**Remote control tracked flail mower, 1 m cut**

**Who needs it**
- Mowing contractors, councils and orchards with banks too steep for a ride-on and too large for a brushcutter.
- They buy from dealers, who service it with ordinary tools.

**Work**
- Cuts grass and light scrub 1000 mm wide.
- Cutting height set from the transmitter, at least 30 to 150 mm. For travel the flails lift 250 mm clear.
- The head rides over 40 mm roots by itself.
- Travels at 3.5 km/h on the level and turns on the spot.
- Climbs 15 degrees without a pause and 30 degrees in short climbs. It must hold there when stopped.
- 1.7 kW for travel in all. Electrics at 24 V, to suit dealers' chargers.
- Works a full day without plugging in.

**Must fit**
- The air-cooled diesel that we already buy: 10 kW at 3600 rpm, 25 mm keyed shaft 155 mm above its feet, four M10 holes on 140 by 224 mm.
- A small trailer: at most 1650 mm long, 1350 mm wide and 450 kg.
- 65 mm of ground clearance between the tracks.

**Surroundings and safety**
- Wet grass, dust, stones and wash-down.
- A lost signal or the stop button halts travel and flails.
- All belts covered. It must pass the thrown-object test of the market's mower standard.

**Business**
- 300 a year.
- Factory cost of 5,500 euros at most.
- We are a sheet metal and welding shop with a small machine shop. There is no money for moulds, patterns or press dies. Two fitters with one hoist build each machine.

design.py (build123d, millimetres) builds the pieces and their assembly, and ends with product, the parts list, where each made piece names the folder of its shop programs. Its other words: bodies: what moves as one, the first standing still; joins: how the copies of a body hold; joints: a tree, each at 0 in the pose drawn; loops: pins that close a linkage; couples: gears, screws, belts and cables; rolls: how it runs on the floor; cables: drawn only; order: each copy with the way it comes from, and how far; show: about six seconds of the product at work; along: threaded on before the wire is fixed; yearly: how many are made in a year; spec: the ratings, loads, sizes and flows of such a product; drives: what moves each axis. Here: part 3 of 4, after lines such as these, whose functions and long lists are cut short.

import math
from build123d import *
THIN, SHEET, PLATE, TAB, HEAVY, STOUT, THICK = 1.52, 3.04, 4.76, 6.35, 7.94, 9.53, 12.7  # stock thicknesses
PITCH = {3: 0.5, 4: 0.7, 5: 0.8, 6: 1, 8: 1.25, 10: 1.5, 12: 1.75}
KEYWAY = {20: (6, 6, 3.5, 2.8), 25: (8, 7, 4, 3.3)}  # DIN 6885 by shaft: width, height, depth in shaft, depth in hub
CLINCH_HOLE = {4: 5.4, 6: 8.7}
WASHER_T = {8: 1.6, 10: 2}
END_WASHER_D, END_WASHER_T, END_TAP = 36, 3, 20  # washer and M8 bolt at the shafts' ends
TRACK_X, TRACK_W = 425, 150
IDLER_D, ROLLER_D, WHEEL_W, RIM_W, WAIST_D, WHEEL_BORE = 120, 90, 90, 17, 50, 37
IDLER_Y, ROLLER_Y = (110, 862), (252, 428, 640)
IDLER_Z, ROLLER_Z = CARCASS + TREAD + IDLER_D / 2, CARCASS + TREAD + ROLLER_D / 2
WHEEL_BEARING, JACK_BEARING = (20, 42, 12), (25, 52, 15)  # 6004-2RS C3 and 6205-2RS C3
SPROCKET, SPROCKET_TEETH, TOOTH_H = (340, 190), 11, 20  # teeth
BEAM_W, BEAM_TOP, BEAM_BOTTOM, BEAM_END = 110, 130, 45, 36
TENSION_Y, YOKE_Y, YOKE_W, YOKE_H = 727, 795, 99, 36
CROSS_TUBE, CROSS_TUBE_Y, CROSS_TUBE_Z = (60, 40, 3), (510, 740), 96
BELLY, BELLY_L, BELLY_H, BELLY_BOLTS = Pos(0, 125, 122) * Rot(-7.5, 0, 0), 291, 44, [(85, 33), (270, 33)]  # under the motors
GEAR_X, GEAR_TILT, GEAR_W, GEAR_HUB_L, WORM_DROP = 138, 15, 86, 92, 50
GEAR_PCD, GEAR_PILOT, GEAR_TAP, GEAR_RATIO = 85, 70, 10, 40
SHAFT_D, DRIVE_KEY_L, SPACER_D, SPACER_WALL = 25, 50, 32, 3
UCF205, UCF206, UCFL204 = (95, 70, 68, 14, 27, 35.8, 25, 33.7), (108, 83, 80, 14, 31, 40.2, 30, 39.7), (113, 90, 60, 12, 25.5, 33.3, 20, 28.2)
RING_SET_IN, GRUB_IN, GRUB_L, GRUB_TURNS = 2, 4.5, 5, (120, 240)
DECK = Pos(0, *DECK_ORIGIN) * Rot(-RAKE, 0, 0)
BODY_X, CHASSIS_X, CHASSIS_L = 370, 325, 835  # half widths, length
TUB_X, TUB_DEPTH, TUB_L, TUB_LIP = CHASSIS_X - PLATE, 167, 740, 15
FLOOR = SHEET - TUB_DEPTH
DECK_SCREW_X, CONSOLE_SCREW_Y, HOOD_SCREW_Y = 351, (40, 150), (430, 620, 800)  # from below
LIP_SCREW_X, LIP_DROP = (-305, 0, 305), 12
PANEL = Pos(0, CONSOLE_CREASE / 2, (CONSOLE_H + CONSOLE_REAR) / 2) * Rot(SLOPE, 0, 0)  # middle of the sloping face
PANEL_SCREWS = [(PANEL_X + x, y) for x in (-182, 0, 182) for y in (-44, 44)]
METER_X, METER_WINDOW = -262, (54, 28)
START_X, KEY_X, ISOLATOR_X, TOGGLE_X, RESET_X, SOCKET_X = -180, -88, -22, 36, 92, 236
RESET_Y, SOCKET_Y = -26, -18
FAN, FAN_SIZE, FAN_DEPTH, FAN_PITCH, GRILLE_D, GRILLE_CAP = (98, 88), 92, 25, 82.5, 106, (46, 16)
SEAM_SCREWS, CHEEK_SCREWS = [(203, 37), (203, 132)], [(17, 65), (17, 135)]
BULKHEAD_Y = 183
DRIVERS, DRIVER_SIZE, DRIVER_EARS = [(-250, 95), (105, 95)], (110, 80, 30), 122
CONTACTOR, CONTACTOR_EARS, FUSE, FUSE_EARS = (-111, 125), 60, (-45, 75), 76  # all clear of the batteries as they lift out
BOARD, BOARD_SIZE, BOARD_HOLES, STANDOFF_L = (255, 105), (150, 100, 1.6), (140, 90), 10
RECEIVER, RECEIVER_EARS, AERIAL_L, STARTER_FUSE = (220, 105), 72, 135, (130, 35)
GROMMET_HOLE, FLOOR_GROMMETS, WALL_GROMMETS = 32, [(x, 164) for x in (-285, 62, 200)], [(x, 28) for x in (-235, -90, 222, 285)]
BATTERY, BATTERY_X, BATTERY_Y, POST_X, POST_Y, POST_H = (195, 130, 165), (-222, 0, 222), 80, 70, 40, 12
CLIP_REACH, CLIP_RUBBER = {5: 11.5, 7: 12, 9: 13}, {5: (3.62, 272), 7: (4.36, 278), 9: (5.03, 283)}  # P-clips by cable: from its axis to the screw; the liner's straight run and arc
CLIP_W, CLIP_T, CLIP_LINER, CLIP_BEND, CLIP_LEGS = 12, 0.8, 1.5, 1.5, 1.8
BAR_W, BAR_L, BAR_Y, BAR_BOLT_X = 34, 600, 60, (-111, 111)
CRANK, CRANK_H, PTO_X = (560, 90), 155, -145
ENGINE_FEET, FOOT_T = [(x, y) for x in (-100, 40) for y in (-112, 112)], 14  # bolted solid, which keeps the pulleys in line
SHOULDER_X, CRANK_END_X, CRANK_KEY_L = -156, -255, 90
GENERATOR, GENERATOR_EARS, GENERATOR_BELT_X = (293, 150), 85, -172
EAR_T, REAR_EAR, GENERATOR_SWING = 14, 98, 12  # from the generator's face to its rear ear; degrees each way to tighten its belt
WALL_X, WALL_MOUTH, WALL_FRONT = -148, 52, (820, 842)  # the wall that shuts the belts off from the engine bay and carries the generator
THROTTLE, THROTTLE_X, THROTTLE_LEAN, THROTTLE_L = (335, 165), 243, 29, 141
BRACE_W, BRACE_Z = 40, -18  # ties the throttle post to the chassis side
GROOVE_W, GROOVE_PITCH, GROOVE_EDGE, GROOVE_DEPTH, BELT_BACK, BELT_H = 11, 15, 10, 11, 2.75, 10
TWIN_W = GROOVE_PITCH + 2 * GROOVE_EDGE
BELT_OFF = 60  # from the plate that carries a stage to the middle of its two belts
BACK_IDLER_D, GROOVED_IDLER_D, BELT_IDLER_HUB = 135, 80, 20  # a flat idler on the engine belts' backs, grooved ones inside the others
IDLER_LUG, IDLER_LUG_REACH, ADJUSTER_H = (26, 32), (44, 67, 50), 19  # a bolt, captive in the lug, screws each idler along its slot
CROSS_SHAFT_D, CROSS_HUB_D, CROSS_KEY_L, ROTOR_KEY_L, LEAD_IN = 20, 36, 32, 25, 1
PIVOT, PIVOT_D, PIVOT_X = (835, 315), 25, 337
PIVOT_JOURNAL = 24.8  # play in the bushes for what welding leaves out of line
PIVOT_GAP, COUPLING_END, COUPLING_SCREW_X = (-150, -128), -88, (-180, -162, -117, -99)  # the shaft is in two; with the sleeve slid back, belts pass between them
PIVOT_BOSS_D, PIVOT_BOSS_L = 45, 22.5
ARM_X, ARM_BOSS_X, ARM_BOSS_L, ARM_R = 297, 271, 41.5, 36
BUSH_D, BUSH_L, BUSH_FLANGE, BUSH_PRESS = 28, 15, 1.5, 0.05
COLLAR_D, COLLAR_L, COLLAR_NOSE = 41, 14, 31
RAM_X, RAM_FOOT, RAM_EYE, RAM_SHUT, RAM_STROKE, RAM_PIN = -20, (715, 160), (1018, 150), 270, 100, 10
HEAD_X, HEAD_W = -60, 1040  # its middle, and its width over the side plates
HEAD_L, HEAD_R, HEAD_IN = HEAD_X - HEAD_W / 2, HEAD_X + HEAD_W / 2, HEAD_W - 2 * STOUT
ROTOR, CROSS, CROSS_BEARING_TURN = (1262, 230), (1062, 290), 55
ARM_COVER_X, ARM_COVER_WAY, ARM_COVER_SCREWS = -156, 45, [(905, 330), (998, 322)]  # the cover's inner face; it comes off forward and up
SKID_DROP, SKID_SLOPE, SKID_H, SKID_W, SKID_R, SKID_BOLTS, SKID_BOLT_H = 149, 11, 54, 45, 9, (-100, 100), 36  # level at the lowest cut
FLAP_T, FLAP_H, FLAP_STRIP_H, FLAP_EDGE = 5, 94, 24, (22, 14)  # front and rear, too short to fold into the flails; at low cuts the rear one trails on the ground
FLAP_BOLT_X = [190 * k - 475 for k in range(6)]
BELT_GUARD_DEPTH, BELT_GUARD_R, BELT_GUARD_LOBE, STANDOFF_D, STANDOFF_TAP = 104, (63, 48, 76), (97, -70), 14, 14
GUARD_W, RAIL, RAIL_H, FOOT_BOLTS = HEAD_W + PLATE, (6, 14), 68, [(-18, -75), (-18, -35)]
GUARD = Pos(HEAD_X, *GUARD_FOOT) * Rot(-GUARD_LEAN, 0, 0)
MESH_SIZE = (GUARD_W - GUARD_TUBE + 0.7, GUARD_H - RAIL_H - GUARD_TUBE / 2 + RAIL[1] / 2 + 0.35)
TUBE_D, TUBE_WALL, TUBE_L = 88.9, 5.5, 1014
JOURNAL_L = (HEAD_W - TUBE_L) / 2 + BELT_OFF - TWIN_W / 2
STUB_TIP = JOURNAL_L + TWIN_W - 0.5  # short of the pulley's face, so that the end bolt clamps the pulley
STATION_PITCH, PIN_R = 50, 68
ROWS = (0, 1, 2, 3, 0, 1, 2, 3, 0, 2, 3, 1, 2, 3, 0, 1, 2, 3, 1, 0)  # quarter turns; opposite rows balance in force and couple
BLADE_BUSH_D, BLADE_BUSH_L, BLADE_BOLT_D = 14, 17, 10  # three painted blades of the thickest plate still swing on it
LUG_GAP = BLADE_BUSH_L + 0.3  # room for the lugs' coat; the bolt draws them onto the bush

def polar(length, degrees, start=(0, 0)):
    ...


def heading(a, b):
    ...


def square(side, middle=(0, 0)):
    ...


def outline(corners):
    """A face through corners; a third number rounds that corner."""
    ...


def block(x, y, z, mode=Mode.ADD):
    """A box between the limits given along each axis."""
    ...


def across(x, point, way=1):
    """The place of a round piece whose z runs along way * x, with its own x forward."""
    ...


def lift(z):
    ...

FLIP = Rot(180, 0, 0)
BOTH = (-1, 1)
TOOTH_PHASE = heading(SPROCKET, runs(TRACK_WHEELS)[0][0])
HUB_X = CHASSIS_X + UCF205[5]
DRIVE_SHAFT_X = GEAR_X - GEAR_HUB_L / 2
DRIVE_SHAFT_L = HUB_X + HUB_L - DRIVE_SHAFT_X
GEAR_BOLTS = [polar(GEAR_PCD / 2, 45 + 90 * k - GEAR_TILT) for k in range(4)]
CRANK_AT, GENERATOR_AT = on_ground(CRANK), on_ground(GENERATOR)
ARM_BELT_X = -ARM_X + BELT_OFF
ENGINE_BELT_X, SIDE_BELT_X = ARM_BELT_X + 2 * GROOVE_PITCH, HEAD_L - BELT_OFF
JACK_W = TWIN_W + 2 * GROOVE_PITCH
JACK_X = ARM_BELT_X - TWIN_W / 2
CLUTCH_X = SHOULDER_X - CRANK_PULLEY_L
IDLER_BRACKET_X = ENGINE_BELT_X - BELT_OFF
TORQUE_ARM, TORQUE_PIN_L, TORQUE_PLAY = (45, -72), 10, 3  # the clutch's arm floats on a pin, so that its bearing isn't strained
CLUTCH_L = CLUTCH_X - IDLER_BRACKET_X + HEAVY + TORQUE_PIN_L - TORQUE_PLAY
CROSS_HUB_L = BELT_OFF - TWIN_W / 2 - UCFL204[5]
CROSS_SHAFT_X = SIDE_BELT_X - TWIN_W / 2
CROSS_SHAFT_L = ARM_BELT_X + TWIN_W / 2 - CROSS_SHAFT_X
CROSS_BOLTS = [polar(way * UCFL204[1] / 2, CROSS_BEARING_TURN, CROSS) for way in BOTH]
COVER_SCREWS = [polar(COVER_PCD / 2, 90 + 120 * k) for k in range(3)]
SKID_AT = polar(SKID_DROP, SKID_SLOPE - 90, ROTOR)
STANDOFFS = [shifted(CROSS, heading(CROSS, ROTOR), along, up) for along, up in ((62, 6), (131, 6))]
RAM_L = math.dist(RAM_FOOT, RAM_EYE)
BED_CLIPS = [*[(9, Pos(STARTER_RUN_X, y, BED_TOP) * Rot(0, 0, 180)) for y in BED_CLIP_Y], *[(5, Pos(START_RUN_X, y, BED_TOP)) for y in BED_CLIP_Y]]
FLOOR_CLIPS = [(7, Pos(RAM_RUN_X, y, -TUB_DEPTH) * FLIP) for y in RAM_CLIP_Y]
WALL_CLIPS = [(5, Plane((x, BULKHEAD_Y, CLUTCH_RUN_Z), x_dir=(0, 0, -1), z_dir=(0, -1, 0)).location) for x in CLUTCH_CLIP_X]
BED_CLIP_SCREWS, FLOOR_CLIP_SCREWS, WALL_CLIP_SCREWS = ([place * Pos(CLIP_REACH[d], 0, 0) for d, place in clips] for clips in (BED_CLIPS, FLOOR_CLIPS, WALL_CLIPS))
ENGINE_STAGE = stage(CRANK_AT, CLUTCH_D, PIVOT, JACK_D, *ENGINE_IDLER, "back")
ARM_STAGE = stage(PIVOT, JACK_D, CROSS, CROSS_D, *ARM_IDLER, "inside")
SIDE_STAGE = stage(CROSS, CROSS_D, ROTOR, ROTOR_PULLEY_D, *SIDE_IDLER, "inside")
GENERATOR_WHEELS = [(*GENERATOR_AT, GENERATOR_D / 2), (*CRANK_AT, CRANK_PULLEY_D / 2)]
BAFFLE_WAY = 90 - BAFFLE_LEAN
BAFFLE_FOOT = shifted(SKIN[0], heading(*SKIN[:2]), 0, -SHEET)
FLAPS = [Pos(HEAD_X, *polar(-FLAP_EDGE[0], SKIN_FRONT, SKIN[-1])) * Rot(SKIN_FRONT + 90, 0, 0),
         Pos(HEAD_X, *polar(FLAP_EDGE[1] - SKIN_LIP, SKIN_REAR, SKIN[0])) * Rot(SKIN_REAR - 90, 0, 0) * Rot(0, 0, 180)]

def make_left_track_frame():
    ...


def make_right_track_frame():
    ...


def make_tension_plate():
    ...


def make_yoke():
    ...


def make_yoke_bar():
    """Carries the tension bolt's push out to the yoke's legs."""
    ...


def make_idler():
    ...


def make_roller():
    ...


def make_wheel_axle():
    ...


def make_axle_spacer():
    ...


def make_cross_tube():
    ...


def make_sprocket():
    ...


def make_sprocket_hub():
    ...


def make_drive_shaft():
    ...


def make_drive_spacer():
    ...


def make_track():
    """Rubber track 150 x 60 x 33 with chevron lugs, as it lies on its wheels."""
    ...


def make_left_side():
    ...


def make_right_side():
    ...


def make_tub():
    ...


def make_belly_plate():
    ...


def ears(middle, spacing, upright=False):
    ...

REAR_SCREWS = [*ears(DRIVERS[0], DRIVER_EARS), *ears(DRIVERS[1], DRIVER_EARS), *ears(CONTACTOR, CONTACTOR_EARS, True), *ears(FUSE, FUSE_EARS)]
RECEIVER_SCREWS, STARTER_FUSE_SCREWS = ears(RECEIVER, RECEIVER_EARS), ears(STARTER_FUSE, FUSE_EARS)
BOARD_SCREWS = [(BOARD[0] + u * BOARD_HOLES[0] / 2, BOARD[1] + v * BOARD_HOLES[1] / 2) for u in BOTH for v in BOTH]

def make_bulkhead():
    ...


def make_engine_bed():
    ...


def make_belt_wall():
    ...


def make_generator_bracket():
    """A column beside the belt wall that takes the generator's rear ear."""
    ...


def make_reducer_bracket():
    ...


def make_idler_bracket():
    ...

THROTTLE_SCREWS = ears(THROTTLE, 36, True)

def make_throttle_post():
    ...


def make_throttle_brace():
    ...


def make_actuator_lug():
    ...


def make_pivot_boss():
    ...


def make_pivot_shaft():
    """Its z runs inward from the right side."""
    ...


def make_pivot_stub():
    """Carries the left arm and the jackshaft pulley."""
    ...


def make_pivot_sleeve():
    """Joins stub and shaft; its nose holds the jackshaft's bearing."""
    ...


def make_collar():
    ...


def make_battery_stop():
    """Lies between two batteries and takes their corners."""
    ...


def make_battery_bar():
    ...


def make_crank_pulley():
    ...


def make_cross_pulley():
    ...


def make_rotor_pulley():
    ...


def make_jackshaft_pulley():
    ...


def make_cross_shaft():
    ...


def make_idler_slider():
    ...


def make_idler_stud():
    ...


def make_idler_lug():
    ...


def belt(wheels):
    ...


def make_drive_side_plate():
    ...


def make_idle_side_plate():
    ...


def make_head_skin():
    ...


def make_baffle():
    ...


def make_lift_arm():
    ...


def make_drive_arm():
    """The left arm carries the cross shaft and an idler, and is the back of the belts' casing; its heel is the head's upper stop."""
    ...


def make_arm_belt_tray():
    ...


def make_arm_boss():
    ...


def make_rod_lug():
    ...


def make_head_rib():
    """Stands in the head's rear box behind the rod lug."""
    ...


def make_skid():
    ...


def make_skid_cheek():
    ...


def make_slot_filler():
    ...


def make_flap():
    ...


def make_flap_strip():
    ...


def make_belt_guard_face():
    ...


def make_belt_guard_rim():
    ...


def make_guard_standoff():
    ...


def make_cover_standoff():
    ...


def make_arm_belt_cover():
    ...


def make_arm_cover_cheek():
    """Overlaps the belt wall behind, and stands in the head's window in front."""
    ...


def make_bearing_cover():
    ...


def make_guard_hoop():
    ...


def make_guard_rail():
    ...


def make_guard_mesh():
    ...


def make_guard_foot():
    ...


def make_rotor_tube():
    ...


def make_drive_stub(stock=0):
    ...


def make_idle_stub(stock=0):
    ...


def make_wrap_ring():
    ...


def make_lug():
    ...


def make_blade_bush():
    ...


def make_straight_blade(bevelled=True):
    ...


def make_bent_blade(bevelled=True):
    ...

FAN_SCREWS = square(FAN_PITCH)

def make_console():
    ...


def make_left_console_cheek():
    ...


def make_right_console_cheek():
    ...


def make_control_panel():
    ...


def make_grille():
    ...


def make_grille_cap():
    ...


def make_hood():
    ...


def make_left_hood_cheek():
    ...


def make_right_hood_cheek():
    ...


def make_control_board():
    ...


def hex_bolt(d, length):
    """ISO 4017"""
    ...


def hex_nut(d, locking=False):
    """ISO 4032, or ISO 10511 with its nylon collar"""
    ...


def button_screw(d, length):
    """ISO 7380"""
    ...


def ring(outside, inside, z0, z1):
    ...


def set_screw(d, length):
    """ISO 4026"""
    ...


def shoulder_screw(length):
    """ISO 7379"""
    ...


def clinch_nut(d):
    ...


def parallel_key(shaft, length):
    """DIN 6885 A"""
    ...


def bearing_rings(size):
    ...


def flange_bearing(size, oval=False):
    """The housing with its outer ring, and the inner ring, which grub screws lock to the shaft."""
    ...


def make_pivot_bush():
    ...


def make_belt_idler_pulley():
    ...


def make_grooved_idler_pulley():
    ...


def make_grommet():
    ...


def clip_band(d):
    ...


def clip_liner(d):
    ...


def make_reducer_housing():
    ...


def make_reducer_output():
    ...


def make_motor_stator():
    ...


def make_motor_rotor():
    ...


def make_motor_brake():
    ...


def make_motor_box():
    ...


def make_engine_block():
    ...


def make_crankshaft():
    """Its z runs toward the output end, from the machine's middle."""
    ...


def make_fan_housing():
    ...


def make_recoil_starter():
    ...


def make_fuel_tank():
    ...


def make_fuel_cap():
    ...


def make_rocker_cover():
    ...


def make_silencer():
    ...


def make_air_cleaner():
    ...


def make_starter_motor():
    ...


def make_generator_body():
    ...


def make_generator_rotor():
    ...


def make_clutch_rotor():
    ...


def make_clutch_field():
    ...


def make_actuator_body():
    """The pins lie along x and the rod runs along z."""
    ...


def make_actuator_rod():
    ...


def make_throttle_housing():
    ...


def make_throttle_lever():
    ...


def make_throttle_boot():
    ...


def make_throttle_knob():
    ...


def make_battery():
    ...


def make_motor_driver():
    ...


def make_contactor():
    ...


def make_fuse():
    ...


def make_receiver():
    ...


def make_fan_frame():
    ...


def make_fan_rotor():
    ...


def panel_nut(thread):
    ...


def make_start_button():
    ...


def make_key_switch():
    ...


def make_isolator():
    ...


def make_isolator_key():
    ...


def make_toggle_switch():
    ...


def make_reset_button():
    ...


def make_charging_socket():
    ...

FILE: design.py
def make_voltmeter():
    width, height = METER_WINDOW
    with BuildPart() as meter:
        block((-width / 2 - 4, width / 2 + 4), (-height / 2 - 3, height / 2 + 3), (0, 3))
        block((0.1 - width / 2, width / 2 - 0.1), (0.1 - height / 2, height / 2 - 0.1), (-22, 0))
        block((4 - width / 2, width / 2 - 4), (4 - height / 2, height / 2 - 4), (2.4, 3), Mode.SUBTRACT)
        for side in BOTH:
            edge = side * width / 2
            extrude(Plane.XZ * outline([(edge - side, -THIN), (edge + side * 0.6, -THIN), (edge - side * 0.1, -10), (edge - side, -10)]), amount=5, both=True)  # catches
    return meter.part


# ---------------------------------------------------------------- assembly


def keyed(place, shaft, z):
    return place * Pos(shaft / 2 - KEYWAY[shaft][2], 0, z) * Rot(0, 90, 0)


def upright(x, y, z):
    return DECK * Pos(x, y, z)


def behind(point, off=0):
    """On the bulkhead's rear face."""
    return DECK * Pos(point[0], BULKHEAD_Y - off, point[1]) * Rot(90, 0, 0)


def ahead(point, off=0):
    return DECK * Pos(point[0], BULKHEAD_Y + SHEET + off, point[1]) * Rot(90, 180, 0)


def on_panel(x, y=0, z=THIN):
    return DECK * PANEL * Pos(x, y, z)


WHEELS = [across(side * TRACK_X, (y, z)) for ys, z in ((IDLER_Y, IDLER_Z), (ROLLER_Y, ROLLER_Z)) for side in BOTH for y in ys]
WHEEL_ENDS = [place * turn for place in WHEELS for turn in (FLIP, Location())]
FRONT_ENDS = [end for end in WHEEL_ENDS if end.position.Y > YOKE_Y]
FIXED_ENDS = [end for end in WHEEL_ENDS if end.position.Y < YOKE_Y]
TENSIONERS = [Pos(side * TRACK_X, 0, IDLER_Z) * Rot(-90, 0, 0) for side in BOTH]
GEARS = [Pos(side * GEAR_X, *SPROCKET) * Rot(-GEAR_TILT, 0, 0) for side in BOTH]
DRIVE_SHAFTS = [across(side * DRIVE_SHAFT_X, SPROCKET, side) for side in BOTH]
ENGINE = upright(0, *CRANK)
CRANKSHAFT = across(0, CRANK_AT, -1)
GENERATOR_PLACE = DECK * across(WALL_X, GENERATOR, -1)
CLUTCH = across(CLUTCH_X, CRANK_AT, -1)
TORQUE_SWING = math.degrees(math.asin(TORQUE_PLAY / 2 / math.hypot(*TORQUE_ARM)))  # drag holds the slot's flank against the pin
JACK = across(JACK_X, PIVOT)
JACK_ENDS = [JACK * FLIP, JACK * lift(JACK_W)]
CROSS_SHAFT = across(CROSS_SHAFT_X, CROSS)
CROSS_BEARINGS = [across(HEAD_L, CROSS, -1), across(-ARM_X, CROSS)]
ROTOR_ENDS = [across(HEAD_X + side * TUBE_L / 2, ROTOR, side) for side in BOTH]
ROTOR_BEARINGS = [across(HEAD_X + side * HEAD_W / 2, ROTOR, side) for side in BOTH]
DRIVE_BEARINGS = [across(side * CHASSIS_X, SPROCKET, side) for side in BOTH]
GRUBS = [place * Rot(0, 0, turn) * Pos(size[6] / 2 + GRUB_L, 0, size[5] - GRUB_IN) * Rot(0, 90, 0)
         for places, size in ((DRIVE_BEARINGS, UCF205), (CROSS_BEARINGS, UCFL204), (ROTOR_BEARINGS, UCF206)) for place in places for turn in GRUB_TURNS]
PULLEY_SCREWS = [place * Pos(0, CROSS_HUB_D / 2, UCFL204[5] + CROSS_HUB_L / 2) * Rot(-90, 0, 0) for place in CROSS_BEARINGS]
SLIDERS = [across(x, idler, way) * Rot(0, 0, way * turn) for x, way, (_, idler, turn, _) in ((IDLER_BRACKET_X, 1, ENGINE_STAGE), (-ARM_X, 1, ARM_STAGE), (HEAD_L, -1, SIDE_STAGE))]
SLIDER_SEATS = [place * Pos(reach, 0, HEAVY) for place, belt_stage in zip(SLIDERS, (ENGINE_STAGE, ARM_STAGE, SIDE_STAGE)) for reach in belt_stage[3]]
IDLER_LUGS = [place * Pos(-reach, 0, 0) for place, reach in zip(SLIDERS, IDLER_LUG_REACH)]
COLLARS = [JACK_ENDS[0], across(ARM_BOSS_X - BUSH_FLANGE - 0.5, PIVOT, -1)]
SHAFT_ENDS = [*[end for place in DRIVE_SHAFTS for end in (place * FLIP, place * lift(DRIVE_SHAFT_L))], CROSS_SHAFT * FLIP, CROSS_SHAFT * lift(CROSS_SHAFT_L),
              ROTOR_ENDS[0] * lift(JOURNAL_L + TWIN_W), *[across(side * PIVOT_X, PIVOT, side) for side in BOTH]]
RAM = Pos(RAM_X, *RAM_FOOT) * Rot(heading(RAM_FOOT, RAM_EYE) - 90, 0, 0)
RAM_PINS = [across(RAM_X - 15, point, -1) for point in (RAM_FOOT, RAM_EYE)]
SKIDS = [Pos(HEAD_X + side * HEAD_W / 2, *SKID_AT) * Rot(SKID_SLOPE, 0, 0) for side in BOTH]
THROTTLE_PLACE = DECK * across(THROTTLE_X, THROTTLE)
GRILLE = DECK * across(-BODY_X, FAN, -1)
FAN_PLACE = DECK * across(THIN - BODY_X, FAN)
DECK_SCREWS = [(side * DECK_SCREW_X, y) for side in BOTH for y in CONSOLE_SCREW_Y] + [(-DECK_SCREW_X, y) for y in HOOD_SCREW_Y]
ENGINE_SEATS = [ENGINE * Pos(x, y, -CRANK_H) for x, y in ENGINE_FEET]
# A station's z runs along its bolt toward the nearer end of the rotor, and its y outward
STATIONS = [Pos(HEAD_X + STATION_PITCH * (k - 9.5), *ROTOR) * Rot(90 * row, 0, 0) * across(0, (0, PIN_R)) * Rot(0, 180 * (k < 10), 0) for k, row in enumerate(ROWS)]
BLADE_SIDES = [place * Rot(0, turn, 0) for place in STATIONS for turn in (180, 0)]
# The two end bolts have their heads inboard, so that they come out with the rotor between its side plates
BLADE_BOLTS = [STATIONS[0] * FLIP, *STATIONS[1:-1], STATIONS[-1] * FLIP]

if __name__ == "__main__":
    tension_plate, yoke, cross_tube, track = make_tension_plate(), make_yoke(), make_cross_tube(), make_track()
    idler, roller, wheel_axle, sprocket, sprocket_hub, drive_shaft = make_idler(), make_roller(), make_wheel_axle(), make_sprocket(), make_sprocket_hub(), make_drive_shaft()
    reducer_bracket, pivot_boss, collar, cross_pulley = make_reducer_bracket(), make_pivot_boss(), make_collar(), make_cross_pulley()
    idler_slider, idler_stud, idler_lug, arm_boss, cover_standoff = make_idler_slider(), make_idler_stud(), make_idler_lug(), make_arm_boss(), make_cover_standoff()
    skid, skid_cheek, slot_filler, flap, flap_strip = make_skid(), make_skid_cheek(), make_slot_filler(), make_flap(), make_flap_strip()
    guard_standoff, guard_foot, wrap_ring, lug = make_guard_standoff(), make_guard_foot(), make_wrap_ring(), make_lug()
    blade_bush, straight_blade, bent_blade = make_blade_bush(), make_straight_blade(), make_bent_blade()
    reducer_housing, reducer_output, motor_stator, motor_rotor = make_reducer_housing(), make_reducer_output(), make_motor_stator(), make_motor_rotor()
    motor_brake, motor_box, battery, motor_driver, grommet = make_motor_brake(), make_motor_box(), make_battery(), make_motor_driver(), make_grommet()
    wheel_inner, wheel_outer = bearing_rings(WHEEL_BEARING)
    jack_inner, jack_outer = bearing_rings(JACK_BEARING)
    drive_housing, drive_ring = flange_bearing(UCF205)
    rotor_housing, rotor_ring = flange_bearing(UCF206)
    cross_housing, cross_ring = flange_bearing(UCFL204, oval=True)
    engine_belt, arm_belt, side_belt = belt(ENGINE_STAGE[0]), belt(ARM_STAGE[0]), belt(SIDE_STAGE[0])
    bolt = {size: hex_bolt(*size) for size in ((6, 12), (6, 20), (8, 16), (8, 20), (8, 90), (8, 200), (10, 25), (10, 35), (10, 45), (12, 100))}
    screw = {size: button_screw(*size) for size in ((3, 6), (4, 8), (4, 10), (4, 35), (5, 12), (6, 10), (6, 12))}
    lock_nut, plain_nut, clinch = {d: hex_nut(d, True) for d in (4, 5, 6, 8, 10)}, hex_nut(12), {d: clinch_nut(d) for d in CLINCH_HOLE}
    washer = {8: ring(16, 8.4, 0, WASHER_T[8]), 10: ring(20, 10.5, 0, WASHER_T[10])}
    end_washer, standoff = ring(END_WASHER_D, 8.4, 0, END_WASHER_T), ring(4.2, 3, 0, STANDOFF_L)
    drive_key, cross_key = parallel_key(SHAFT_D, DRIVE_KEY_L), parallel_key(CROSS_SHAFT_D, CROSS_KEY_L)
    collar_screw, grub_screw, drive_spacer, battery_stop = set_screw(6, 8), set_screw(6, GRUB_L), make_drive_spacer(), make_battery_stop()
    pivot_bush, actuator_pin = make_pivot_bush(), shoulder_screw(30)
    grooved_idler_pulley, belt_idler_hub = make_grooved_idler_pulley(), ring(24, 10.2, -BELT_IDLER_HUB / 2, BELT_IDLER_HUB / 2)
    switch_nut, pulley_screw, fuse = panel_nut(22), set_screw(5, 8), make_fuse()
    yoke_bar, axle_spacer, axle_shim = make_yoke_bar(), make_axle_spacer(), ring(28, 20.1, 0, 1)
    clip, liner = {d: clip_band(d) for d in CLIP_REACH}, {d: clip_liner(d) for d in CLIP_REACH}
    twin = (-GROOVE_PITCH / 2, GROOVE_PITCH / 2)
    assembly = Compound(children=[
        DECK * make_tub(),  # Tub-1
        DECK * make_left_side(),  # Left side-1
        DECK * make_right_side(),  # Right side-1
        DECK * make_bulkhead(),  # Bulkhead-1
        upright(0, CRANK[0], 0) * make_engine_bed(),  # Engine bed-1
        upright(WALL_X, 0, 0) * make_belt_wall(),  # Belt wall-1
        upright(WALL_X, 0, 0) * make_generator_bracket(),  # Generator bracket-1
        upright(IDLER_BRACKET_X, 0, 0) * make_idler_bracket(),  # Idler bracket-1
        upright(THROTTLE_X, 0, 0) * make_throttle_post(),  # Throttle post-1
        upright(THROTTLE_X, THROTTLE[0], BRACE_Z) * make_throttle_brace(),  # Throttle brace-1
        Pos(RAM_X, *RAM_FOOT) * make_actuator_lug(),  # Actuator lug-1
        *[Pos(side * (GEAR_X + GEAR_W / 2 + TAB / 2), *SPROCKET) * reducer_bracket for side in BOTH],  # Reducer bracket
        *[across(side * (PIVOT_X - PIVOT_BOSS_L), PIVOT, side) * pivot_boss for side in BOTH],  # Pivot boss
        *[Pos(0, y, CROSS_TUBE_Z) * cross_tube for y in CROSS_TUBE_Y],  # Cross tube
        Pos(-TRACK_X, 0, 0) * make_left_track_frame(),  # Left track frame-1
        Pos(TRACK_X, 0, 0) * make_right_track_frame(),  # Right track frame-1
        *[Pos(side * TRACK_X, TENSION_Y, IDLER_Z) * tension_plate for side in BOTH],  # Tension plate
        *[Pos(side * TRACK_X, YOKE_Y, IDLER_Z) * yoke for side in BOTH],  # Yoke
        *[Pos(side * TRACK_X, YOKE_Y, IDLER_Z) * yoke_bar for side in BOTH],  # Yoke bar
        *[place * lift(YOKE_Y + SHEET) * bolt[12, 100] for place in TENSIONERS],  # Tension bolt
        *[place * lift(y) * turn * plain_nut for place in TENSIONERS for y, turn in ((YOKE_Y - THICK, FLIP), (TENSION_Y + HEAVY, Location()), (TENSION_Y, FLIP))],  # Tension nut
        *[place * idler for place in WHEELS[:4]],  # Idler
        *[place * roller for place in WHEELS[4:]],  # Roller
        *[place * wheel_axle for place in WHEELS],  # Wheel axle
        *[end * lift(WHEEL_W / 2 - WHEEL_BEARING[2]) * wheel_inner for end in WHEEL_ENDS],  # Wheel bearing 2RS inner ring
        *[end * lift(WHEEL_W / 2 - WHEEL_BEARING[2]) * wheel_outer for end in WHEEL_ENDS],  # Wheel bearing 2RS outer ring
        *[end * lift(WHEEL_W / 2) * axle_spacer for end in FIXED_ENDS],  # Axle spacer
        *[end * lift(WHEEL_W / 2) * axle_shim for end in FRONT_ENDS],  # Axle shim
        *[end * lift(BEAM_W / 2) * washer[10] for end in WHEEL_ENDS],  # Axle washer
        *[end * lift(BEAM_W / 2 + WASHER_T[10]) * bolt[10, 25] for end in WHEEL_ENDS],  # Axle bolt, thread lock
        *[across(side * TRACK_X, (0, 0)) * track for side in BOTH],  # Track
        *[place * reducer_housing for place in GEARS],  # Reducer housing
        *[across(side * GEAR_X, SPROCKET) * reducer_output for side in BOTH],  # Reducer output
        *[place * motor_stator for place in GEARS],  # Track motor stator
        *[place * motor_rotor for place in GEARS],  # Track motor rotor
        *[place * motor_brake for place in GEARS],  # Track motor brake

        *[place * motor_box for place in GEARS],  # Track motor terminal box
        *[Pos(0, *point) * across(side * (GEAR_X + GEAR_W / 2 + TAB), SPROCKET, side) * bolt[8, 16] for side in BOTH for point in GEAR_BOLTS],  # Reducer bolt, thread lock
        *[place * drive_housing for place in DRIVE_BEARINGS],  # Drive bearing housing
        *[place * drive_ring for place in DRIVE_BEARINGS],  # Drive bearing inner ring
        *[place * grub_screw for place in GRUBS],  # Grub screw
        *[across(side * (GEAR_X + GEAR_HUB_L / 2), SPROCKET, side) * drive_spacer for side in BOTH],  # Drive spacer
        *[across(side * (CHASSIS_X + UCF205[3]), point, side) * bolt[10, 35] for side in BOTH for point in square(UCF205[1], SPROCKET)],  # Drive bearing bolt
        *[across(side * TUB_X, point, -side) * lock_nut[10] for side in BOTH for point in square(UCF205[1], SPROCKET)],  # Drive bearing nut
        BELLY * make_belly_plate(),  # Belly plate-1
        *[BELLY * across(side * (TUB_X - SHEET), point, -side) * clinch[6] for side in BOTH for point in BELLY_BOLTS],  # Belly nut
        *[BELLY * across(side * CHASSIS_X, point, side) * bolt[6, 12] for side in BOTH for point in BELLY_BOLTS],  # Belly bolt, thread lock
        *[place * drive_shaft for place in DRIVE_SHAFTS],  # Drive shaft
        *[keyed(place, SHAFT_D, z) * drive_key for place in DRIVE_SHAFTS for z in (DRIVE_KEY_L / 2, DRIVE_SHAFT_L - DRIVE_KEY_L / 2)],  # Drive key
        *[across(side * HUB_X, SPROCKET, side) * sprocket_hub for side in BOTH],  # Sprocket hub
        *[across(side * TRACK_X - THICK / 2, SPROCKET) * Rot(0, 0, TOOTH_PHASE) * sprocket for side in BOTH],  # Sprocket
        *[end * end_washer for end in SHAFT_ENDS],  # End washer
        *[end * lift(END_WASHER_T) * bolt[8, 20] for end in SHAFT_ENDS],  # End bolt, thread lock
        *[place * lift(-PLATE) * FLIP * bolt[10, 35] for place in ENGINE_SEATS],  # Engine bolt
        *[place * lift(FOOT_T) * lock_nut[10] for place in ENGINE_SEATS],  # Engine nut
        ENGINE * make_engine_block(),  # Engine block-1
        CRANKSHAFT * make_crankshaft(),  # Crankshaft-1
        ENGINE * make_fan_housing(),  # Engine fan housing-1
        ENGINE * make_recoil_starter(),  # Recoil starter-1
        ENGINE * make_fuel_tank(),  # Fuel tank-1
        ENGINE * make_fuel_cap(),  # Fuel cap-1
        ENGINE * make_rocker_cover(),  # Rocker cover-1
        ENGINE * make_silencer(),  # Silencer-1
        ENGINE * Pos(247, 60, 0) * make_air_cleaner(),  # Air cleaner-1
        ENGINE * make_starter_motor(),  # Starter motor-1
        GENERATOR_PLACE * make_generator_body(),  # Generator stator-1
        GENERATOR_PLACE * make_generator_rotor(),  # Generator rotor-1
        *[GENERATOR_PLACE * Pos(0, way * GENERATOR_EARS, SHEET) * washer[10] for way in BOTH],  # Generator washer
        *[GENERATOR_PLACE * Pos(0, way * GENERATOR_EARS, SHEET + WASHER_T[10]) * bolt[10, 25] for way in BOTH],  # Generator bolt, thread lock
        GENERATOR_PLACE * Pos(0, GENERATOR_EARS, -REAR_EAR - EAR_T) * FLIP * bolt[10, 35],  # Generator hinge bolt-1
        GENERATOR_PLACE * Pos(0, GENERATOR_EARS, SHEET - REAR_EAR) * lock_nut[10],  # Generator hinge nut-1
        keyed(CRANKSHAFT, SHAFT_D, -CRANK_END_X - CRANK_KEY_L / 2 - 5) * parallel_key(SHAFT_D, CRANK_KEY_L),  # Crank key-1
        across(SHOULDER_X, CRANK_AT, -1) * make_crank_pulley(),  # Crank pulley-1
        CLUTCH * make_clutch_rotor(),  # Clutch rotor-1
        DECK * across(CLUTCH_X, CRANK, -1) * Rot(0, 0, -heading((0, 0), TORQUE_ARM) - TORQUE_SWING) * make_clutch_field(),  # Clutch field-1
        CLUTCH * lift(CLUTCH_L) * bolt[10, 45],  # Clutch bolt, thread lock-1
        ENGINE * across(IDLER_BRACKET_X - HEAVY - TORQUE_PIN_L, TORQUE_ARM, -1) * shoulder_screw(TORQUE_PIN_L),  # Torque arm pin, thread lock-1
        across(GENERATOR_BELT_X, (0, 0)) * belt(GENERATOR_WHEELS),  # Generator belt-1
        *[across(ENGINE_BELT_X + x, (0, 0)) * engine_belt for x in twin],  # Engine belt
        *[across(ARM_BELT_X + x, (0, 0)) * arm_belt for x in twin],  # Arm belt
        *[across(SIDE_BELT_X + x, (0, 0)) * side_belt for x in twin],  # Side belt
        *[place * idler_slider for place in SLIDERS],  # Idler slider
        *[place * lift(HEAVY) * idler_stud for place in SLIDERS],  # Idler stud
        *[place * idler_lug for place in IDLER_LUGS],  # Idler lug
        *[place * Pos(-HEAVY, 0, ADJUSTER_H) * Rot(0, -90, 0) * bolt[8, 90] for place in IDLER_LUGS],  # Adjuster bolt
        *[place * lift(ADJUSTER_H) * Rot(0, 90, 0) * lock_nut[8] for place in IDLER_LUGS],  # Adjuster nut
        SLIDERS[0] * lift(BELT_OFF) * belt_idler_hub,  # Belt idler hub-1
        SLIDERS[0] * lift(BELT_OFF) * make_belt_idler_pulley(),  # Belt idler pulley-1
        *[place * lift(BELT_OFF) * belt_idler_hub for place in SLIDERS[1:]],  # Grooved idler hub
        *[place * lift(BELT_OFF) * grooved_idler_pulley for place in SLIDERS[1:]],  # Grooved idler pulley
        *[place * lift(BELT_OFF + BELT_IDLER_HUB / 2) * bolt[10, 35] for place in SLIDERS],  # Belt idler bolt, thread lock
        *[place * washer[8] for place in SLIDER_SEATS],  # Slider washer
        *[place * lift(WASHER_T[8]) * bolt[8, 20] for place in SLIDER_SEATS],  # Slider bolt, thread lock
        across(PIVOT_X, PIVOT, -1) * make_pivot_shaft(),  # Pivot shaft-1
        across(-PIVOT_X, PIVOT) * make_pivot_stub(),  # Pivot stub-1
        JACK_ENDS[1] * make_pivot_sleeve(),  # Pivot sleeve-1
        *[across(x, PIVOT) * Pos(PIVOT_JOURNAL / 2 + 8, 0, 0) * Rot(0, 90, 0) * collar_screw for x in COUPLING_SCREW_X],  # Sleeve screw, thread lock
        JACK * make_jackshaft_pulley(),  # Jackshaft pulley-1
        *[end * lift(-JACK_BEARING[2]) * jack_inner for end in JACK_ENDS],  # Jackshaft bearing 2RS inner ring
        *[end * lift(-JACK_BEARING[2]) * jack_outer for end in JACK_ENDS],  # Jackshaft bearing 2RS outer ring
        *[place * collar for place in COLLARS],  # Collar
        *[place * Pos(PIVOT_JOURNAL / 2 + 8, 0, COLLAR_L / 2 + 1) * Rot(0, 90, 0) * collar_screw for place in COLLARS],  # Collar screw
        RAM * make_actuator_body(),  # Lift actuator body-1
        RAM * lift(RAM_L) * make_actuator_rod(),  # Lift actuator rod-1
        *[place * actuator_pin for place in RAM_PINS],  # Actuator pin
        *[place * lift(-30) * FLIP * lock_nut[8] for place in RAM_PINS],  # Actuator pin nut
        Pos(HEAD_X, *ROTOR) * make_head_skin(),  # Head skin-1
        Pos(HEAD_X, *BAFFLE_FOOT) * Rot(BAFFLE_WAY, 0, 0) * make_baffle(),  # Baffle-1
        Pos(HEAD_L, *ROTOR) * make_drive_side_plate(),  # Drive side plate-1
        Pos(HEAD_R, *ROTOR) * make_idle_side_plate(),  # Idle side plate-1
        Pos(-ARM_X - STOUT / 2, *PIVOT) * make_drive_arm(),  # Drive arm-1
        Pos(ARM_X + STOUT / 2, *PIVOT) * make_lift_arm(),  # Lift arm-1
        Pos(-ARM_X, *PIVOT) * make_arm_belt_tray(),  # Arm belt tray-1
        *[across(-ARM_X, point) * cover_standoff for point in ARM_COVER_SCREWS],  # Cover standoff
        *[across(side * ARM_BOSS_X, PIVOT, side) * arm_boss for side in BOTH],  # Arm boss
        *[across(side * ARM_BOSS_X, PIVOT, side) * end * pivot_bush for side in BOTH for end in (FLIP, lift(ARM_BOSS_L))],  # Pivot bush
        Pos(RAM_X, *RAM_EYE) * make_rod_lug(),  # Rod lug-1
        Pos(RAM_X, *ROTOR) * make_head_rib(),  # Head rib-1
        *[across(HEAD_L, point, -1) * guard_standoff for point in STANDOFFS],  # Guard standoff
        *[place * Rot(0, 0, way * CROSS_BEARING_TURN) * cross_housing for place, way in zip(CROSS_BEARINGS, BOTH)],  # Cross bearing housing
        *[place * cross_ring for place in CROSS_BEARINGS],  # Cross bearing inner ring
        *[across(x + way * UCFL204[3], point, way) * bolt[10, 25] for x, way in ((HEAD_L, -1), (-ARM_X, 1)) for point in CROSS_BOLTS],  # Cross bearing bolt, thread lock
        CROSS_SHAFT * make_cross_shaft(),  # Cross shaft-1
        *[keyed(CROSS_SHAFT, CROSS_SHAFT_D, z) * cross_key for z in (CROSS_KEY_L / 2, CROSS_SHAFT_L - CROSS_KEY_L / 2)],  # Cross key
        *[place * lift(UCFL204[5]) * cross_pulley for place in CROSS_BEARINGS],  # Cross pulley
        *[place * pulley_screw for place in PULLEY_SCREWS],  # Pulley screw
        across(HEAD_X, ROTOR) * make_rotor_tube(),  # Rotor tube-1
        ROTOR_ENDS[0] * make_drive_stub(),  # Drive stub-1
        ROTOR_ENDS[1] * make_idle_stub(),  # Idle stub-1
        *[end * lift(-SHEET) * wrap_ring for end in ROTOR_ENDS],  # Wrap ring
        *[place * lift(LUG_GAP / 2) * lug for place in BLADE_SIDES],  # Lug
        *[place * lift(-BLADE_BUSH_L / 2) * blade_bush for place in STATIONS],  # Blade bush
        *[place * lift(-PLATE / 2) * straight_blade for place in STATIONS],  # Straight blade
        *[place * lift(PLATE / 2 + 0.2) * bent_blade for place in BLADE_SIDES],  # Bent blade
        *[place * lift(LUG_GAP / 2 + TAB) * bolt[10, 45] for place in BLADE_BOLTS],  # Blade bolt
        *[place * FLIP * lift(LUG_GAP / 2 + TAB) * lock_nut[10] for place in BLADE_BOLTS],  # Blade nut
        *[place * rotor_housing for place in ROTOR_BEARINGS],  # Rotor bearing housing
        *[place * rotor_ring for place in ROTOR_BEARINGS],  # Rotor bearing inner ring
        *[place * Pos(*point, UCF206[3]) * bolt[10, 25] for place in ROTOR_BEARINGS for point in square(UCF206[1])],  # Rotor bearing bolt, thread lock
        keyed(ROTOR_ENDS[0], SHAFT_D, STUB_TIP - ROTOR_KEY_L / 2 - 5) * parallel_key(SHAFT_D, ROTOR_KEY_L),  # Rotor key-1
        ROTOR_ENDS[0] * lift(JOURNAL_L) * make_rotor_pulley(),  # Rotor pulley-1
        Pos(HEAD_L - BELT_GUARD_DEPTH, *ROTOR) * make_belt_guard_face(),  # Belt guard face-1
        Pos(HEAD_L - BELT_GUARD_DEPTH + THIN, *ROTOR) * make_belt_guard_rim(),  # Belt guard rim-1
        *[across(HEAD_L - BELT_GUARD_DEPTH, point, -1) * screw[6, 12] for point in STANDOFFS],  # Belt guard screw, thread lock
        Pos(ARM_COVER_X, *PIVOT) * make_arm_belt_cover(),  # Arm belt cover-1
        Pos(ARM_COVER_X, *PIVOT) * make_arm_cover_cheek(),  # Arm cover cheek-1
        *[across(ARM_COVER_X + THIN, point) * screw[6, 12] for point in ARM_COVER_SCREWS],  # Arm cover screw, thread lock
        ROTOR_BEARINGS[1] * make_bearing_cover(),  # Bearing cover-1
        *[ROTOR_BEARINGS[1] * Pos(*point, THIN) * screw[6, 10] for point in COVER_SCREWS],  # Bearing cover screw, thread lock
        *[place * Pos(side * SKID_W / 2, 0, 0) * skid for place, side in zip(SKIDS, BOTH)],  # Skid
        *[place * Pos(side * PLATE / 2, 0, 0) * skid_cheek for place, side in zip(SKIDS, BOTH)],  # Skid cheek
        *[Pos(HEAD_X + side * (HEAD_W - STOUT) / 2, *ROTOR) * slot_filler for side in BOTH],  # Slot filler
        *[place * across(side * PLATE, (y, SKID_BOLT_H), side) * bolt[8, 16] for place, side in zip(SKIDS, BOTH) for y in SKID_BOLTS],  # Skid bolt, thread lock
        *[place * flap for place in FLAPS],  # Flap
        *[place * Pos(0, FLAP_T, 0) * flap_strip for place in FLAPS],  # Flap strip
        *[place * Pos(x, FLAP_T + SHEET, 0) * Rot(-90, 0, 0) * bolt[6, 20] for place in FLAPS for x in FLAP_BOLT_X],  # Flap bolt
        *[place * Pos(x, -SHEET, 0) * Rot(90, 0, 0) * lock_nut[6] for place in FLAPS for x in FLAP_BOLT_X],  # Flap nut
        GUARD * make_guard_hoop(),  # Guard hoop-1
        GUARD * lift(RAIL_H) * make_guard_rail(),  # Guard rail-1
        GUARD * Pos(0, RAIL[0] / 2, RAIL_H - RAIL[1] / 2 + MESH_SIZE[1] / 2) * Rot(90, 180, 0) * make_guard_mesh(),  # Guard mesh-1
        *[GUARD * Pos(side * GUARD_W / 2, 0, 0) * guard_foot for side in BOTH],  # Guard foot
        *[GUARD * across(side * (GUARD_W + PLATE) / 2, point, side) * bolt[8, 16] for side in BOTH for point in FOOT_BOLTS],  # Guard bolt, thread lock
        THROTTLE_PLACE * make_throttle_housing(),  # Throttle housing-1
        THROTTLE_PLACE * Rot(0, 0, 90 - THROTTLE_LEAN) * make_throttle_lever(),  # Throttle lever-1
        THROTTLE_PLACE * Rot(0, 0, 90 - THROTTLE_LEAN) * make_throttle_knob(),  # Throttle knob-1
        THROTTLE_PLACE * Rot(0, 0, 90 - THROTTLE_LEAN) * make_throttle_boot(),  # Throttle boot-1
        *[DECK * across(THROTTLE_X - SHEET, point, -1) * screw[6, 12] for point in THROTTLE_SCREWS],  # Throttle screw, thread lock
        *[upright(x, BATTERY_Y, FLOOR) * battery for x in BATTERY_X[:2]],  # Traction battery
        upright(BATTERY_X[2], BATTERY_Y, FLOOR) * battery,  # Starter battery-1
        *[upright(x, BATTERY_Y, FLOOR) * battery_stop for x in BAR_BOLT_X],  # Battery stop
        upright(0, BAR_Y, FLOOR + BATTERY[2]) * make_battery_bar(),  # Battery bar-1
        *[upright(x, BAR_Y, FLOOR + BATTERY[2] + HEAVY) * bolt[8, 200] for x in BAR_BOLT_X],  # Battery bolt
        *[upright(x, BAR_Y, -TUB_DEPTH) * FLIP * lock_nut[8] for x in BAR_BOLT_X],  # Battery nut
        *[upright(x, y, FLOOR) * grommet for x, y in FLOOR_GROMMETS],  # Grommet
        *[behind(point) * grommet for point in WALL_GROMMETS],  # Grommet
        *[DECK * place * clip[d] for d, place in BED_CLIPS[:2]],  # Starter cable clip
        *[DECK * place * clip[d] for d, place in FLOOR_CLIPS],  # Actuator cable clip
        *[DECK * place * clip[d] for d, place in BED_CLIPS[2:] + WALL_CLIPS],  # Control cable clip
        *[DECK * place * liner[d] for d, place in BED_CLIPS[:2]],  # Starter clip liner
        *[DECK * place * liner[d] for d, place in FLOOR_CLIPS],  # Actuator clip liner
        *[DECK * place * liner[d] for d, place in BED_CLIPS[2:] + WALL_CLIPS],  # Control clip liner
        *[DECK * place * lift(CLIP_LEGS) * screw[5, 12] for place in BED_CLIP_SCREWS],  # Bed clip screw, thread lock
        *[DECK * place * lift(CLIP_LEGS) * screw[5, 12] for place in FLOOR_CLIP_SCREWS + WALL_CLIP_SCREWS],  # Clip screw
        *[DECK * place * lift(-SHEET) * FLIP * lock_nut[5] for place in FLOOR_CLIP_SCREWS + WALL_CLIP_SCREWS],  # Clip nut
        *[behind(point) * motor_driver for point in DRIVERS],  # Motor driver
        behind(CONTACTOR) * Rot(0, 0, 90) * make_contactor(),  # Contactor-1
        behind(FUSE) * fuse,  # Main fuse-1
        ahead(STARTER_FUSE) * fuse,  # Starter fuse-1
        ahead(RECEIVER) * make_receiver(),  # Receiver-1
        *[behind(point, 3) * screw[4, 8] for point in REAR_SCREWS],  # Electrics screw, thread lock
        *[ahead(point, 3) * screw[4, 8] for point in STARTER_FUSE_SCREWS],  # Electrics screw, thread lock
        *[ahead(point, 3) * screw[4, 8] for point in RECEIVER_SCREWS],  # Receiver screw
        *[ahead(point) * clinch[4] for point in REAR_SCREWS],  # Electrics nut
        *[behind(point) * clinch[4] for point in STARTER_FUSE_SCREWS + RECEIVER_SCREWS],  # Electrics nut
        *[behind(point, -SHEET) * standoff for point in BOARD_SCREWS],  # Board standoff
        behind(BOARD, STANDOFF_L - SHEET) * make_control_board(),  # Control board-1
        *[behind(point, STANDOFF_L - SHEET + BOARD_SIZE[2]) * screw[3, 6] for point in BOARD_SCREWS],  # Board screw
        DECK * make_console(),  # Console-1
        DECK * make_left_console_cheek(),  # Left console cheek-1
        DECK * make_right_console_cheek(),  # Right console cheek-1
        DECK * make_hood(),  # Hood-1
        DECK * make_left_hood_cheek(),  # Left hood cheek-1
        DECK * make_right_hood_cheek(),  # Right hood cheek-1
        *[upright(x, y, THIN) * clinch[6] for x, y in DECK_SCREWS],  # Cheek nut
        *[upright(x, y, -PLATE) * FLIP * screw[6, 12] for x, y in DECK_SCREWS],  # Deck screw, thread lock
        *[upright(x, 0, 0) * Rot(90, 0, 0) * screw[6, 10] for x in LIP_SCREW_X],  # Lip screw, thread lock
        *[upright(x, THIN + SHEET, 0) * Rot(-90, 0, 0) * clinch[6] for x in LIP_SCREW_X],  # Lip nut
        *[DECK * across(-BODY_X, point, -1) * screw[6, 10] for point in SEAM_SCREWS],  # Hood screw, thread lock
        *[ahead(point, THIN) * screw[6, 10] for point in CHEEK_SCREWS],  # Hood screw, thread lock
        *[DECK * across(THIN + SHEET - BODY_X, point) * clinch[6] for point in SEAM_SCREWS],  # Hood nut
        *[behind(point) * clinch[6] for point in CHEEK_SCREWS],  # Hood nut
        on_panel(0, 0, 0) * make_control_panel(),  # Control panel-1
        *[on_panel(x, y, -THIN) * FLIP * clinch[4] for x, y in PANEL_SCREWS],  # Panel clinch nut
        *[on_panel(x, y) * screw[4, 8] for x, y in PANEL_SCREWS],  # Panel screw, thread lock
        on_panel(METER_X) * make_voltmeter(),  # Voltmeter-1
        on_panel(START_X) * make_start_button(),  # Start button-1
        on_panel(KEY_X) * make_key_switch(),  # Key switch-1
        on_panel(ISOLATOR_X) * make_isolator(),  # Isolator switch-1
        on_panel(ISOLATOR_X) * make_isolator_key(),  # Isolator key-1
        on_panel(TOGGLE_X) * make_toggle_switch(),  # Lift toggle switch-1
        on_panel(RESET_X, RESET_Y, 0) * make_reset_button(),  # Reset button-1
        on_panel(SOCKET_X, SOCKET_Y, 0) * make_charging_socket(),  # Charging socket-1
        *[place * FLIP * switch_nut for place in (on_panel(START_X, 0, 0), on_panel(KEY_X, 0, 0), on_panel(RESET_X, RESET_Y, -THIN))],  # Switch nut
        on_panel(ISOLATOR_X, 0, 0) * FLIP * panel_nut(36),  # Isolator nut-1
        on_panel(TOGGLE_X, 0, 0) * FLIP * panel_nut(12),  # Toggle nut-1
        on_panel(SOCKET_X, SOCKET_Y, -THIN) * FLIP * panel_nut(30),  # Socket nut-1
        GRILLE * make_grille(),  # Grille-1
        GRILLE * lift(THIN) * make_grille_cap(),  # Grille cap-1
        GRILLE * FLIP * screw[4, 10],  # Grille cap screw-1
        FAN_PLACE * make_fan_frame(),  # Fan frame-1
        FAN_PLACE * make_fan_rotor(),  # Fan rotor-1
        *[GRILLE * Pos(*point, THIN) * screw[4, 35] for point in FAN_SCREWS],  # Fan screw
        *[FAN_PLACE * Pos(*point, FAN_DEPTH) * lock_nut[4] for point in FAN_SCREWS],  # Fan nut
    ])

# ---------------------------------------------------------------- product

WHITE, BLACK, GREY, RED, ZINC = "#eceef0 paint", "#303136 paint", "#5c6066 paint", "#a5203c paint", "zinc steel"
S235, DC01, C45, WEAR = "mild steel S235", "steel DC01", "steel C45", "wear steel 450 HB"
MADE = {
    (S235, BLACK): ["Left side", "Right side", "Engine bed", "Idler bracket", "Actuator lug", "Reducer bracket", "Pivot boss", "Cross tube", "Left track frame", "Right track frame",
                    "Tension plate", "Yoke bar", "Head rib", "Drive arm", "Idler lug", "Cover standoff", "Slot filler",
                    "Idler", "Roller", "Battery bar", "Battery stop", "Drive side plate", "Idle side plate", "Lift arm", "Arm boss", "Rod lug", "Guard standoff",
                    "Guard hoop", "Guard rail", "Guard foot", "Rotor tube", "Wrap ring", "Lug", "Drive stub", "Idle stub", "Sprocket hub"],
    (DC01, BLACK): ["Tub", "Bulkhead", "Throttle post", "Throttle brace", "Yoke", "Head skin", "Baffle", "Flap strip", "Arm belt cover", "Bearing cover", "Guard mesh", "Belly plate",
                    "Belt wall", "Generator bracket", "Arm belt tray", "Arm cover cheek"],
    (DC01, WHITE): ["Console", "Left console cheek", "Right console cheek", "Hood", "Left hood cheek", "Right hood cheek", "Belt guard face", "Belt guard rim"],
    (DC01, GREY): ["Control panel"],
    (DC01, ZINC): ["Grille"],
    (S235, ZINC): ["Idler slider", "Idler stud", "Collar", "Pivot sleeve", "Drive spacer", "Axle spacer"],
    (C45, "blackened steel"): ["Wheel axle", "Drive shaft", "Pivot shaft", "Pivot stub", "Cross shaft", "Blade bush", "Crank pulley", "Cross pulley", "Rotor pulley", "Jackshaft pulley"],
    (WEAR, BLACK): ["Sprocket", "Straight blade", "Bent blade"],
    ("structural steel S355", BLACK): ["Skid", "Skid cheek"],
    ("rubber NR", "black rubber"): ["Flap"],
    ("acetal (POM)", "black plastic"): ["Grille cap"],
    ("FR4", "green"): ["Control board"],
}
STANDARD = {
    "ISO4017 M6x12": ["Belly bolt, thread lock"],
    "ISO4017 M6x20": ["Flap bolt"],
    "ISO4017 M8x16": ["Skid bolt, thread lock", "Guard bolt, thread lock", "Reducer bolt, thread lock"],
    "ISO4017 M8x20": ["Slider bolt, thread lock", "End bolt, thread lock"],
    "ISO4017 M8x90": ["Adjuster bolt"],
    "ISO4017 M8x200": ["Battery bolt"],
    "ISO4017 M10x25": ["Axle bolt, thread lock", "Generator bolt, thread lock", "Rotor bearing bolt, thread lock", "Cross bearing bolt, thread lock"],
    "ISO4017 M10x35": ["Drive bearing bolt", "Belt idler bolt, thread lock", "Engine bolt", "Generator hinge bolt"],
    "ISO4017 M10x45": ["Clutch bolt, thread lock", "Blade bolt"],
    "ISO4017 M12x100": ["Tension bolt"],
    "ISO4032 M12": ["Tension nut"],
    "ISO10511 M4": ["Fan nut"],
    "ISO7040 M5": ["Clip nut"],
    "ISO7040 M6": ["Flap nut"],
    "ISO7040 M8": ["Actuator pin nut", "Battery nut", "Adjuster nut"],
    "ISO7040 M10": ["Drive bearing nut", "Engine nut", "Blade nut", "Generator hinge nut"],
    "ISO7089 M8": ["Slider washer"],
    "ISO7089 M10": ["Axle washer", "Generator washer"],
    "ISO7380 M3x6": ["Board screw"],
    "ISO7380 M4x8": ["Panel screw, thread lock", "Electrics screw, thread lock", "Receiver screw"],
    "ISO7380 M4x10": ["Grille cap screw"],
    "ISO7380 M5x12": ["Clip screw", "Bed clip screw, thread lock"],
    "ISO7380 M4x35": ["Fan screw"],
    "ISO7380 M6x10": ["Bearing cover screw, thread lock", "Lip screw, thread lock", "Hood screw, thread lock"],
    "ISO7380 M6x12": ["Arm cover screw, thread lock", "Belt guard screw, thread lock", "Throttle screw, thread lock", "Deck screw, thread lock"],
    "ISO4026 M5x8": ["Pulley screw"],
    "ISO4026 M6x5": ["Grub screw"],
    "ISO4026 M6x8": ["Collar screw", "Sleeve screw, thread lock"],
    "CLINCH M4": ["Panel clinch nut", "Electrics nut"],
    "CLINCH M6": ["Cheek nut", "Lip nut", "Hood nut", "Belly nut"],
    "STANDOFF M3x10": ["Board standoff"],
    "BEARING 6004": ["Wheel bearing 2RS inner ring", "Wheel bearing 2RS outer ring"],
    "BEARING 6205": ["Jackshaft bearing 2RS inner ring", "Jackshaft bearing 2RS outer ring"],
}


def thread(d, a, b, male=False, pitch=None):
    return {"male": male, "d": d, "pitch": pitch or PITCH[d], "from": list(a), "to": list(b)}


def barrel(d, pitch):
    return {"threads": [thread(d, (0, 0, 0), (0, 0, -14), True, pitch)]}


def barrel_nut(d, pitch):
    return {"threads": [thread(d, (0, 0, 0), (0, 0, 4), False, pitch)]}


def grub_holes(size):
    return {"threads": [thread(6, *[(*polar(d / 2, turn), size[5] - GRUB_IN) for d in (size[7], size[6])]) for turn in GRUB_TURNS]}


SOFT = {"flexible": True}
ALU, STEEL, IRON, BRIGHT, RUBBER, PLASTIC = "aluminium", "steel", "cast iron", "bright steel", "black rubber", "black plastic"
# What is sold as a unit, and its parts: material, finish, grams
UNITS = {
    "rubber track 150 x 60 x 33 with steel cords and steel drive links": {"Track": ("rubber", "#24262a rubber", 11000, SOFT)},
    "worm reducer NMRV050 40:1 with brushless motor 24 V 850 W at 3000 rpm, 4000 rpm at most, Hall encoder and brake 4 N m": {
        "Reducer housing": (ALU, BLACK, 2000, {"threads": [thread(8, (side * GEAR_W / 2, *point), (side * (GEAR_W / 2 - GEAR_TAP), *point)) for side in BOTH for point in square(GEAR_PCD / math.sqrt(2))]}),
        "Reducer output": ("bronze", BRIGHT, 1300), "Track motor stator": (STEEL, BLACK, 4800), "Track motor rotor": (STEEL, BRIGHT, 1900),
        "Track motor brake": (STEEL, BLACK, 1100), "Track motor terminal box": (ALU, "#c9ccd0 paint", 250)},
    "self-aligning ball bearing 205 in a four-bolt flange, bore 25": {"Drive bearing housing": (IRON, BLACK, 745), "Drive bearing inner ring": (STEEL, BRIGHT, 86, grub_holes(UCF205))},
    "self-aligning ball bearing 206 in a four-bolt flange, bore 30": {"Rotor bearing housing": (IRON, BLACK, 960), "Rotor bearing inner ring": (STEEL, BRIGHT, 140, grub_holes(UCF206))},
    "self-aligning ball bearing 204 in a two-bolt flange, bore 20": {"Cross bearing housing": (IRON, BLACK, 420), "Cross bearing inner ring": (STEEL, BRIGHT, 70, grub_holes(UCFL204))},
    "air-cooled diesel engine 192F, 10 kW at 3600 rpm, with 12 V starter, charge coil and fuel solenoid": {
        "Engine block": (ALU, "#9a9da2 paint", 27500),
        "Crankshaft": (STEEL, BRIGHT, 16000, {"threads": [thread(10, (0, 0, -CRANK_END_X), (0, 0, -CRANK_END_X - 26))]}),
        "Engine fan housing": (STEEL, RED, 2000), "Recoil starter": (STEEL, BLACK, 1200), "Fuel tank": (STEEL, RED, 2000), "Fuel cap": ("PA6", PLASTIC, 80),
        "Rocker cover": (ALU, "#b9bcc0 paint", 500), "Silencer": (STEEL, BLACK, 2200), "Air cleaner": (STEEL, BLACK, 1000), "Starter motor": (STEEL, BLACK, 2500)},
    "generator 28 V 90 A with regulator and SPA pulley 71": {
        "Generator stator": (ALU, "cast aluminium", 4200, {"threads": [thread(10, (0, way * GENERATOR_EARS, 0), (0, way * GENERATOR_EARS, -EAR_T)) for way in BOTH]}),
        "Generator rotor": (STEEL, ZINC, 3200)},
    "electromagnetic clutch and blade brake 24 V 50 W 140 N m, bore 25, two SPA grooves 100": {"Clutch rotor": (STEEL, ZINC, 3600), "Clutch field": (STEEL, ZINC, 1400)},
    "cogged V-belt XPA 857": {"Generator belt": ("rubber", RUBBER, 90, SOFT)},
    "cogged V-belt XPA 907": {"Engine belt": ("rubber", RUBBER, 100, SOFT)},
    "cogged V-belt XPA 800": {"Arm belt": ("rubber", RUBBER, 82, SOFT)},
    "cogged V-belt XPA 782": {"Side belt": ("rubber", RUBBER, 80, SOFT)},

    "flat pressed steel belt idler 135 x 34 on a sealed ball bearing, bore 10": {"Belt idler hub": (STEEL, BRIGHT, 55), "Belt idler pulley": (STEEL, ZINC, 680)},
    "belt idler with two SPA grooves 80 on a sealed ball bearing, bore 10": {"Grooved idler hub": (STEEL, BRIGHT, 55), "Grooved idler pulley": (STEEL, ZINC, 900)},
    "electric linear actuator 24 V, 6000 N, 5 mm/s, stroke 100, self-locking, with a long clevis, limit switches and potentiometer": {
        "Lift actuator body": (ALU, "#8d9096 paint", 2300), "Lift actuator rod": ("stainless steel", BRIGHT, 600)},
    "socket shoulder bolt, shoulder 10 by 30, thread M8, class 12.9": {"Actuator pin": (STEEL, "blackened steel", 33, {"threads": [thread(8, (0, 0, -30), (0, 0, -43), True)]})},
    "socket shoulder bolt, shoulder 10 by 10, thread M8, class 12.9": {"Torque arm pin, thread lock": (STEEL, "blackened steel", 21, {"threads": [thread(8, (0, 0, -10), (0, 0, -23), True)]})},
    "shim ring DIN 988 20 x 28 x 1": {"Axle shim": (STEEL, BRIGHT, 2)},
    "flanged composite bush 25 x 28 x 16.5, flange 35": {"Pivot bush": (STEEL, "tin-plated steel", 19)},
    f"parallel key DIN6885 A 8 x 7 x {DRIVE_KEY_L}, steel C45": {"Drive key": (STEEL, BRIGHT, 21)},
    f"parallel key DIN6885 A 8 x 7 x {CRANK_KEY_L}, steel C45": {"Crank key": (STEEL, BRIGHT, 39)},
    f"parallel key DIN6885 A 8 x 7 x {ROTOR_KEY_L}, steel C45": {"Rotor key": (STEEL, BRIGHT, 10)},
    f"parallel key DIN6885 A 6 x 6 x {CROSS_KEY_L}, steel C45": {"Cross key": (STEEL, BRIGHT, 9)},
    "shaft end washer 8.4 x 36 x 3": {"End washer": (STEEL, ZINC, 23)},
    "hand throttle with friction disc": {
        "Throttle housing": ("zinc", BLACK, 300, {"threads": [thread(6, (*point, 0), (*point, 10)) for point in ears((0, 0), 36, True)]}),
        "Throttle lever": (STEEL, ZINC, 55), "Throttle knob": ("PA6", PLASTIC, 30), "Throttle boot": ("rubber", RUBBER, 8, SOFT)},
    "AGM battery 12 V 33 Ah, two in series for 24 V": {"Traction battery": ("lead", PLASTIC, 10300)},
    "AGM starter battery 12 V 33 Ah": {"Starter battery": ("lead", PLASTIC, 10300)},
    "rubber grommet 26 for a hole of 32 in 3 mm sheet": {"Grommet": ("rubber", RUBBER, 6, SOFT)},
    **{f"P-clip {d} mm, band 12 wide, rubber-lined steel, M5": {f"{name} cable clip": (ZINC, ZINC, steel), f"{name} clip liner": ("rubber", RUBBER, rubber, SOFT)}
       for d, name, steel, rubber in ((9, "Starter", 5.2, 1), (7, "Actuator", 4.7, 0.8), (5, "Control", 4.2, 0.6))},
    "brushless motor driver 24 V, 50 A, 110 A peak, with Hall input and brake output": {"Motor driver": (ALU, "black anodised aluminium", 480)},
    "contactor 24 V coil 8 W, 200 A": {"Contactor": ("PA6", PLASTIC, 190)},
    "fuse ANL 150 A in its holder": {"Main fuse": ("PA6", PLASTIC, 70)},
    "fuse ANL 200 A in its holder": {"Starter fuse": ("PA6", PLASTIC, 70)},
    "sealed radio receiver 2.4 GHz 5 V, 8 channels, with whip aerial and failsafe": {"Receiver": ("ABS", PLASTIC, 45)},
    "axial fan 92 with brushless motor 24 V 3 W": {"Fan frame": ("PBT", PLASTIC, 60), "Fan rotor": ("PBT", PLASTIC, 35)},
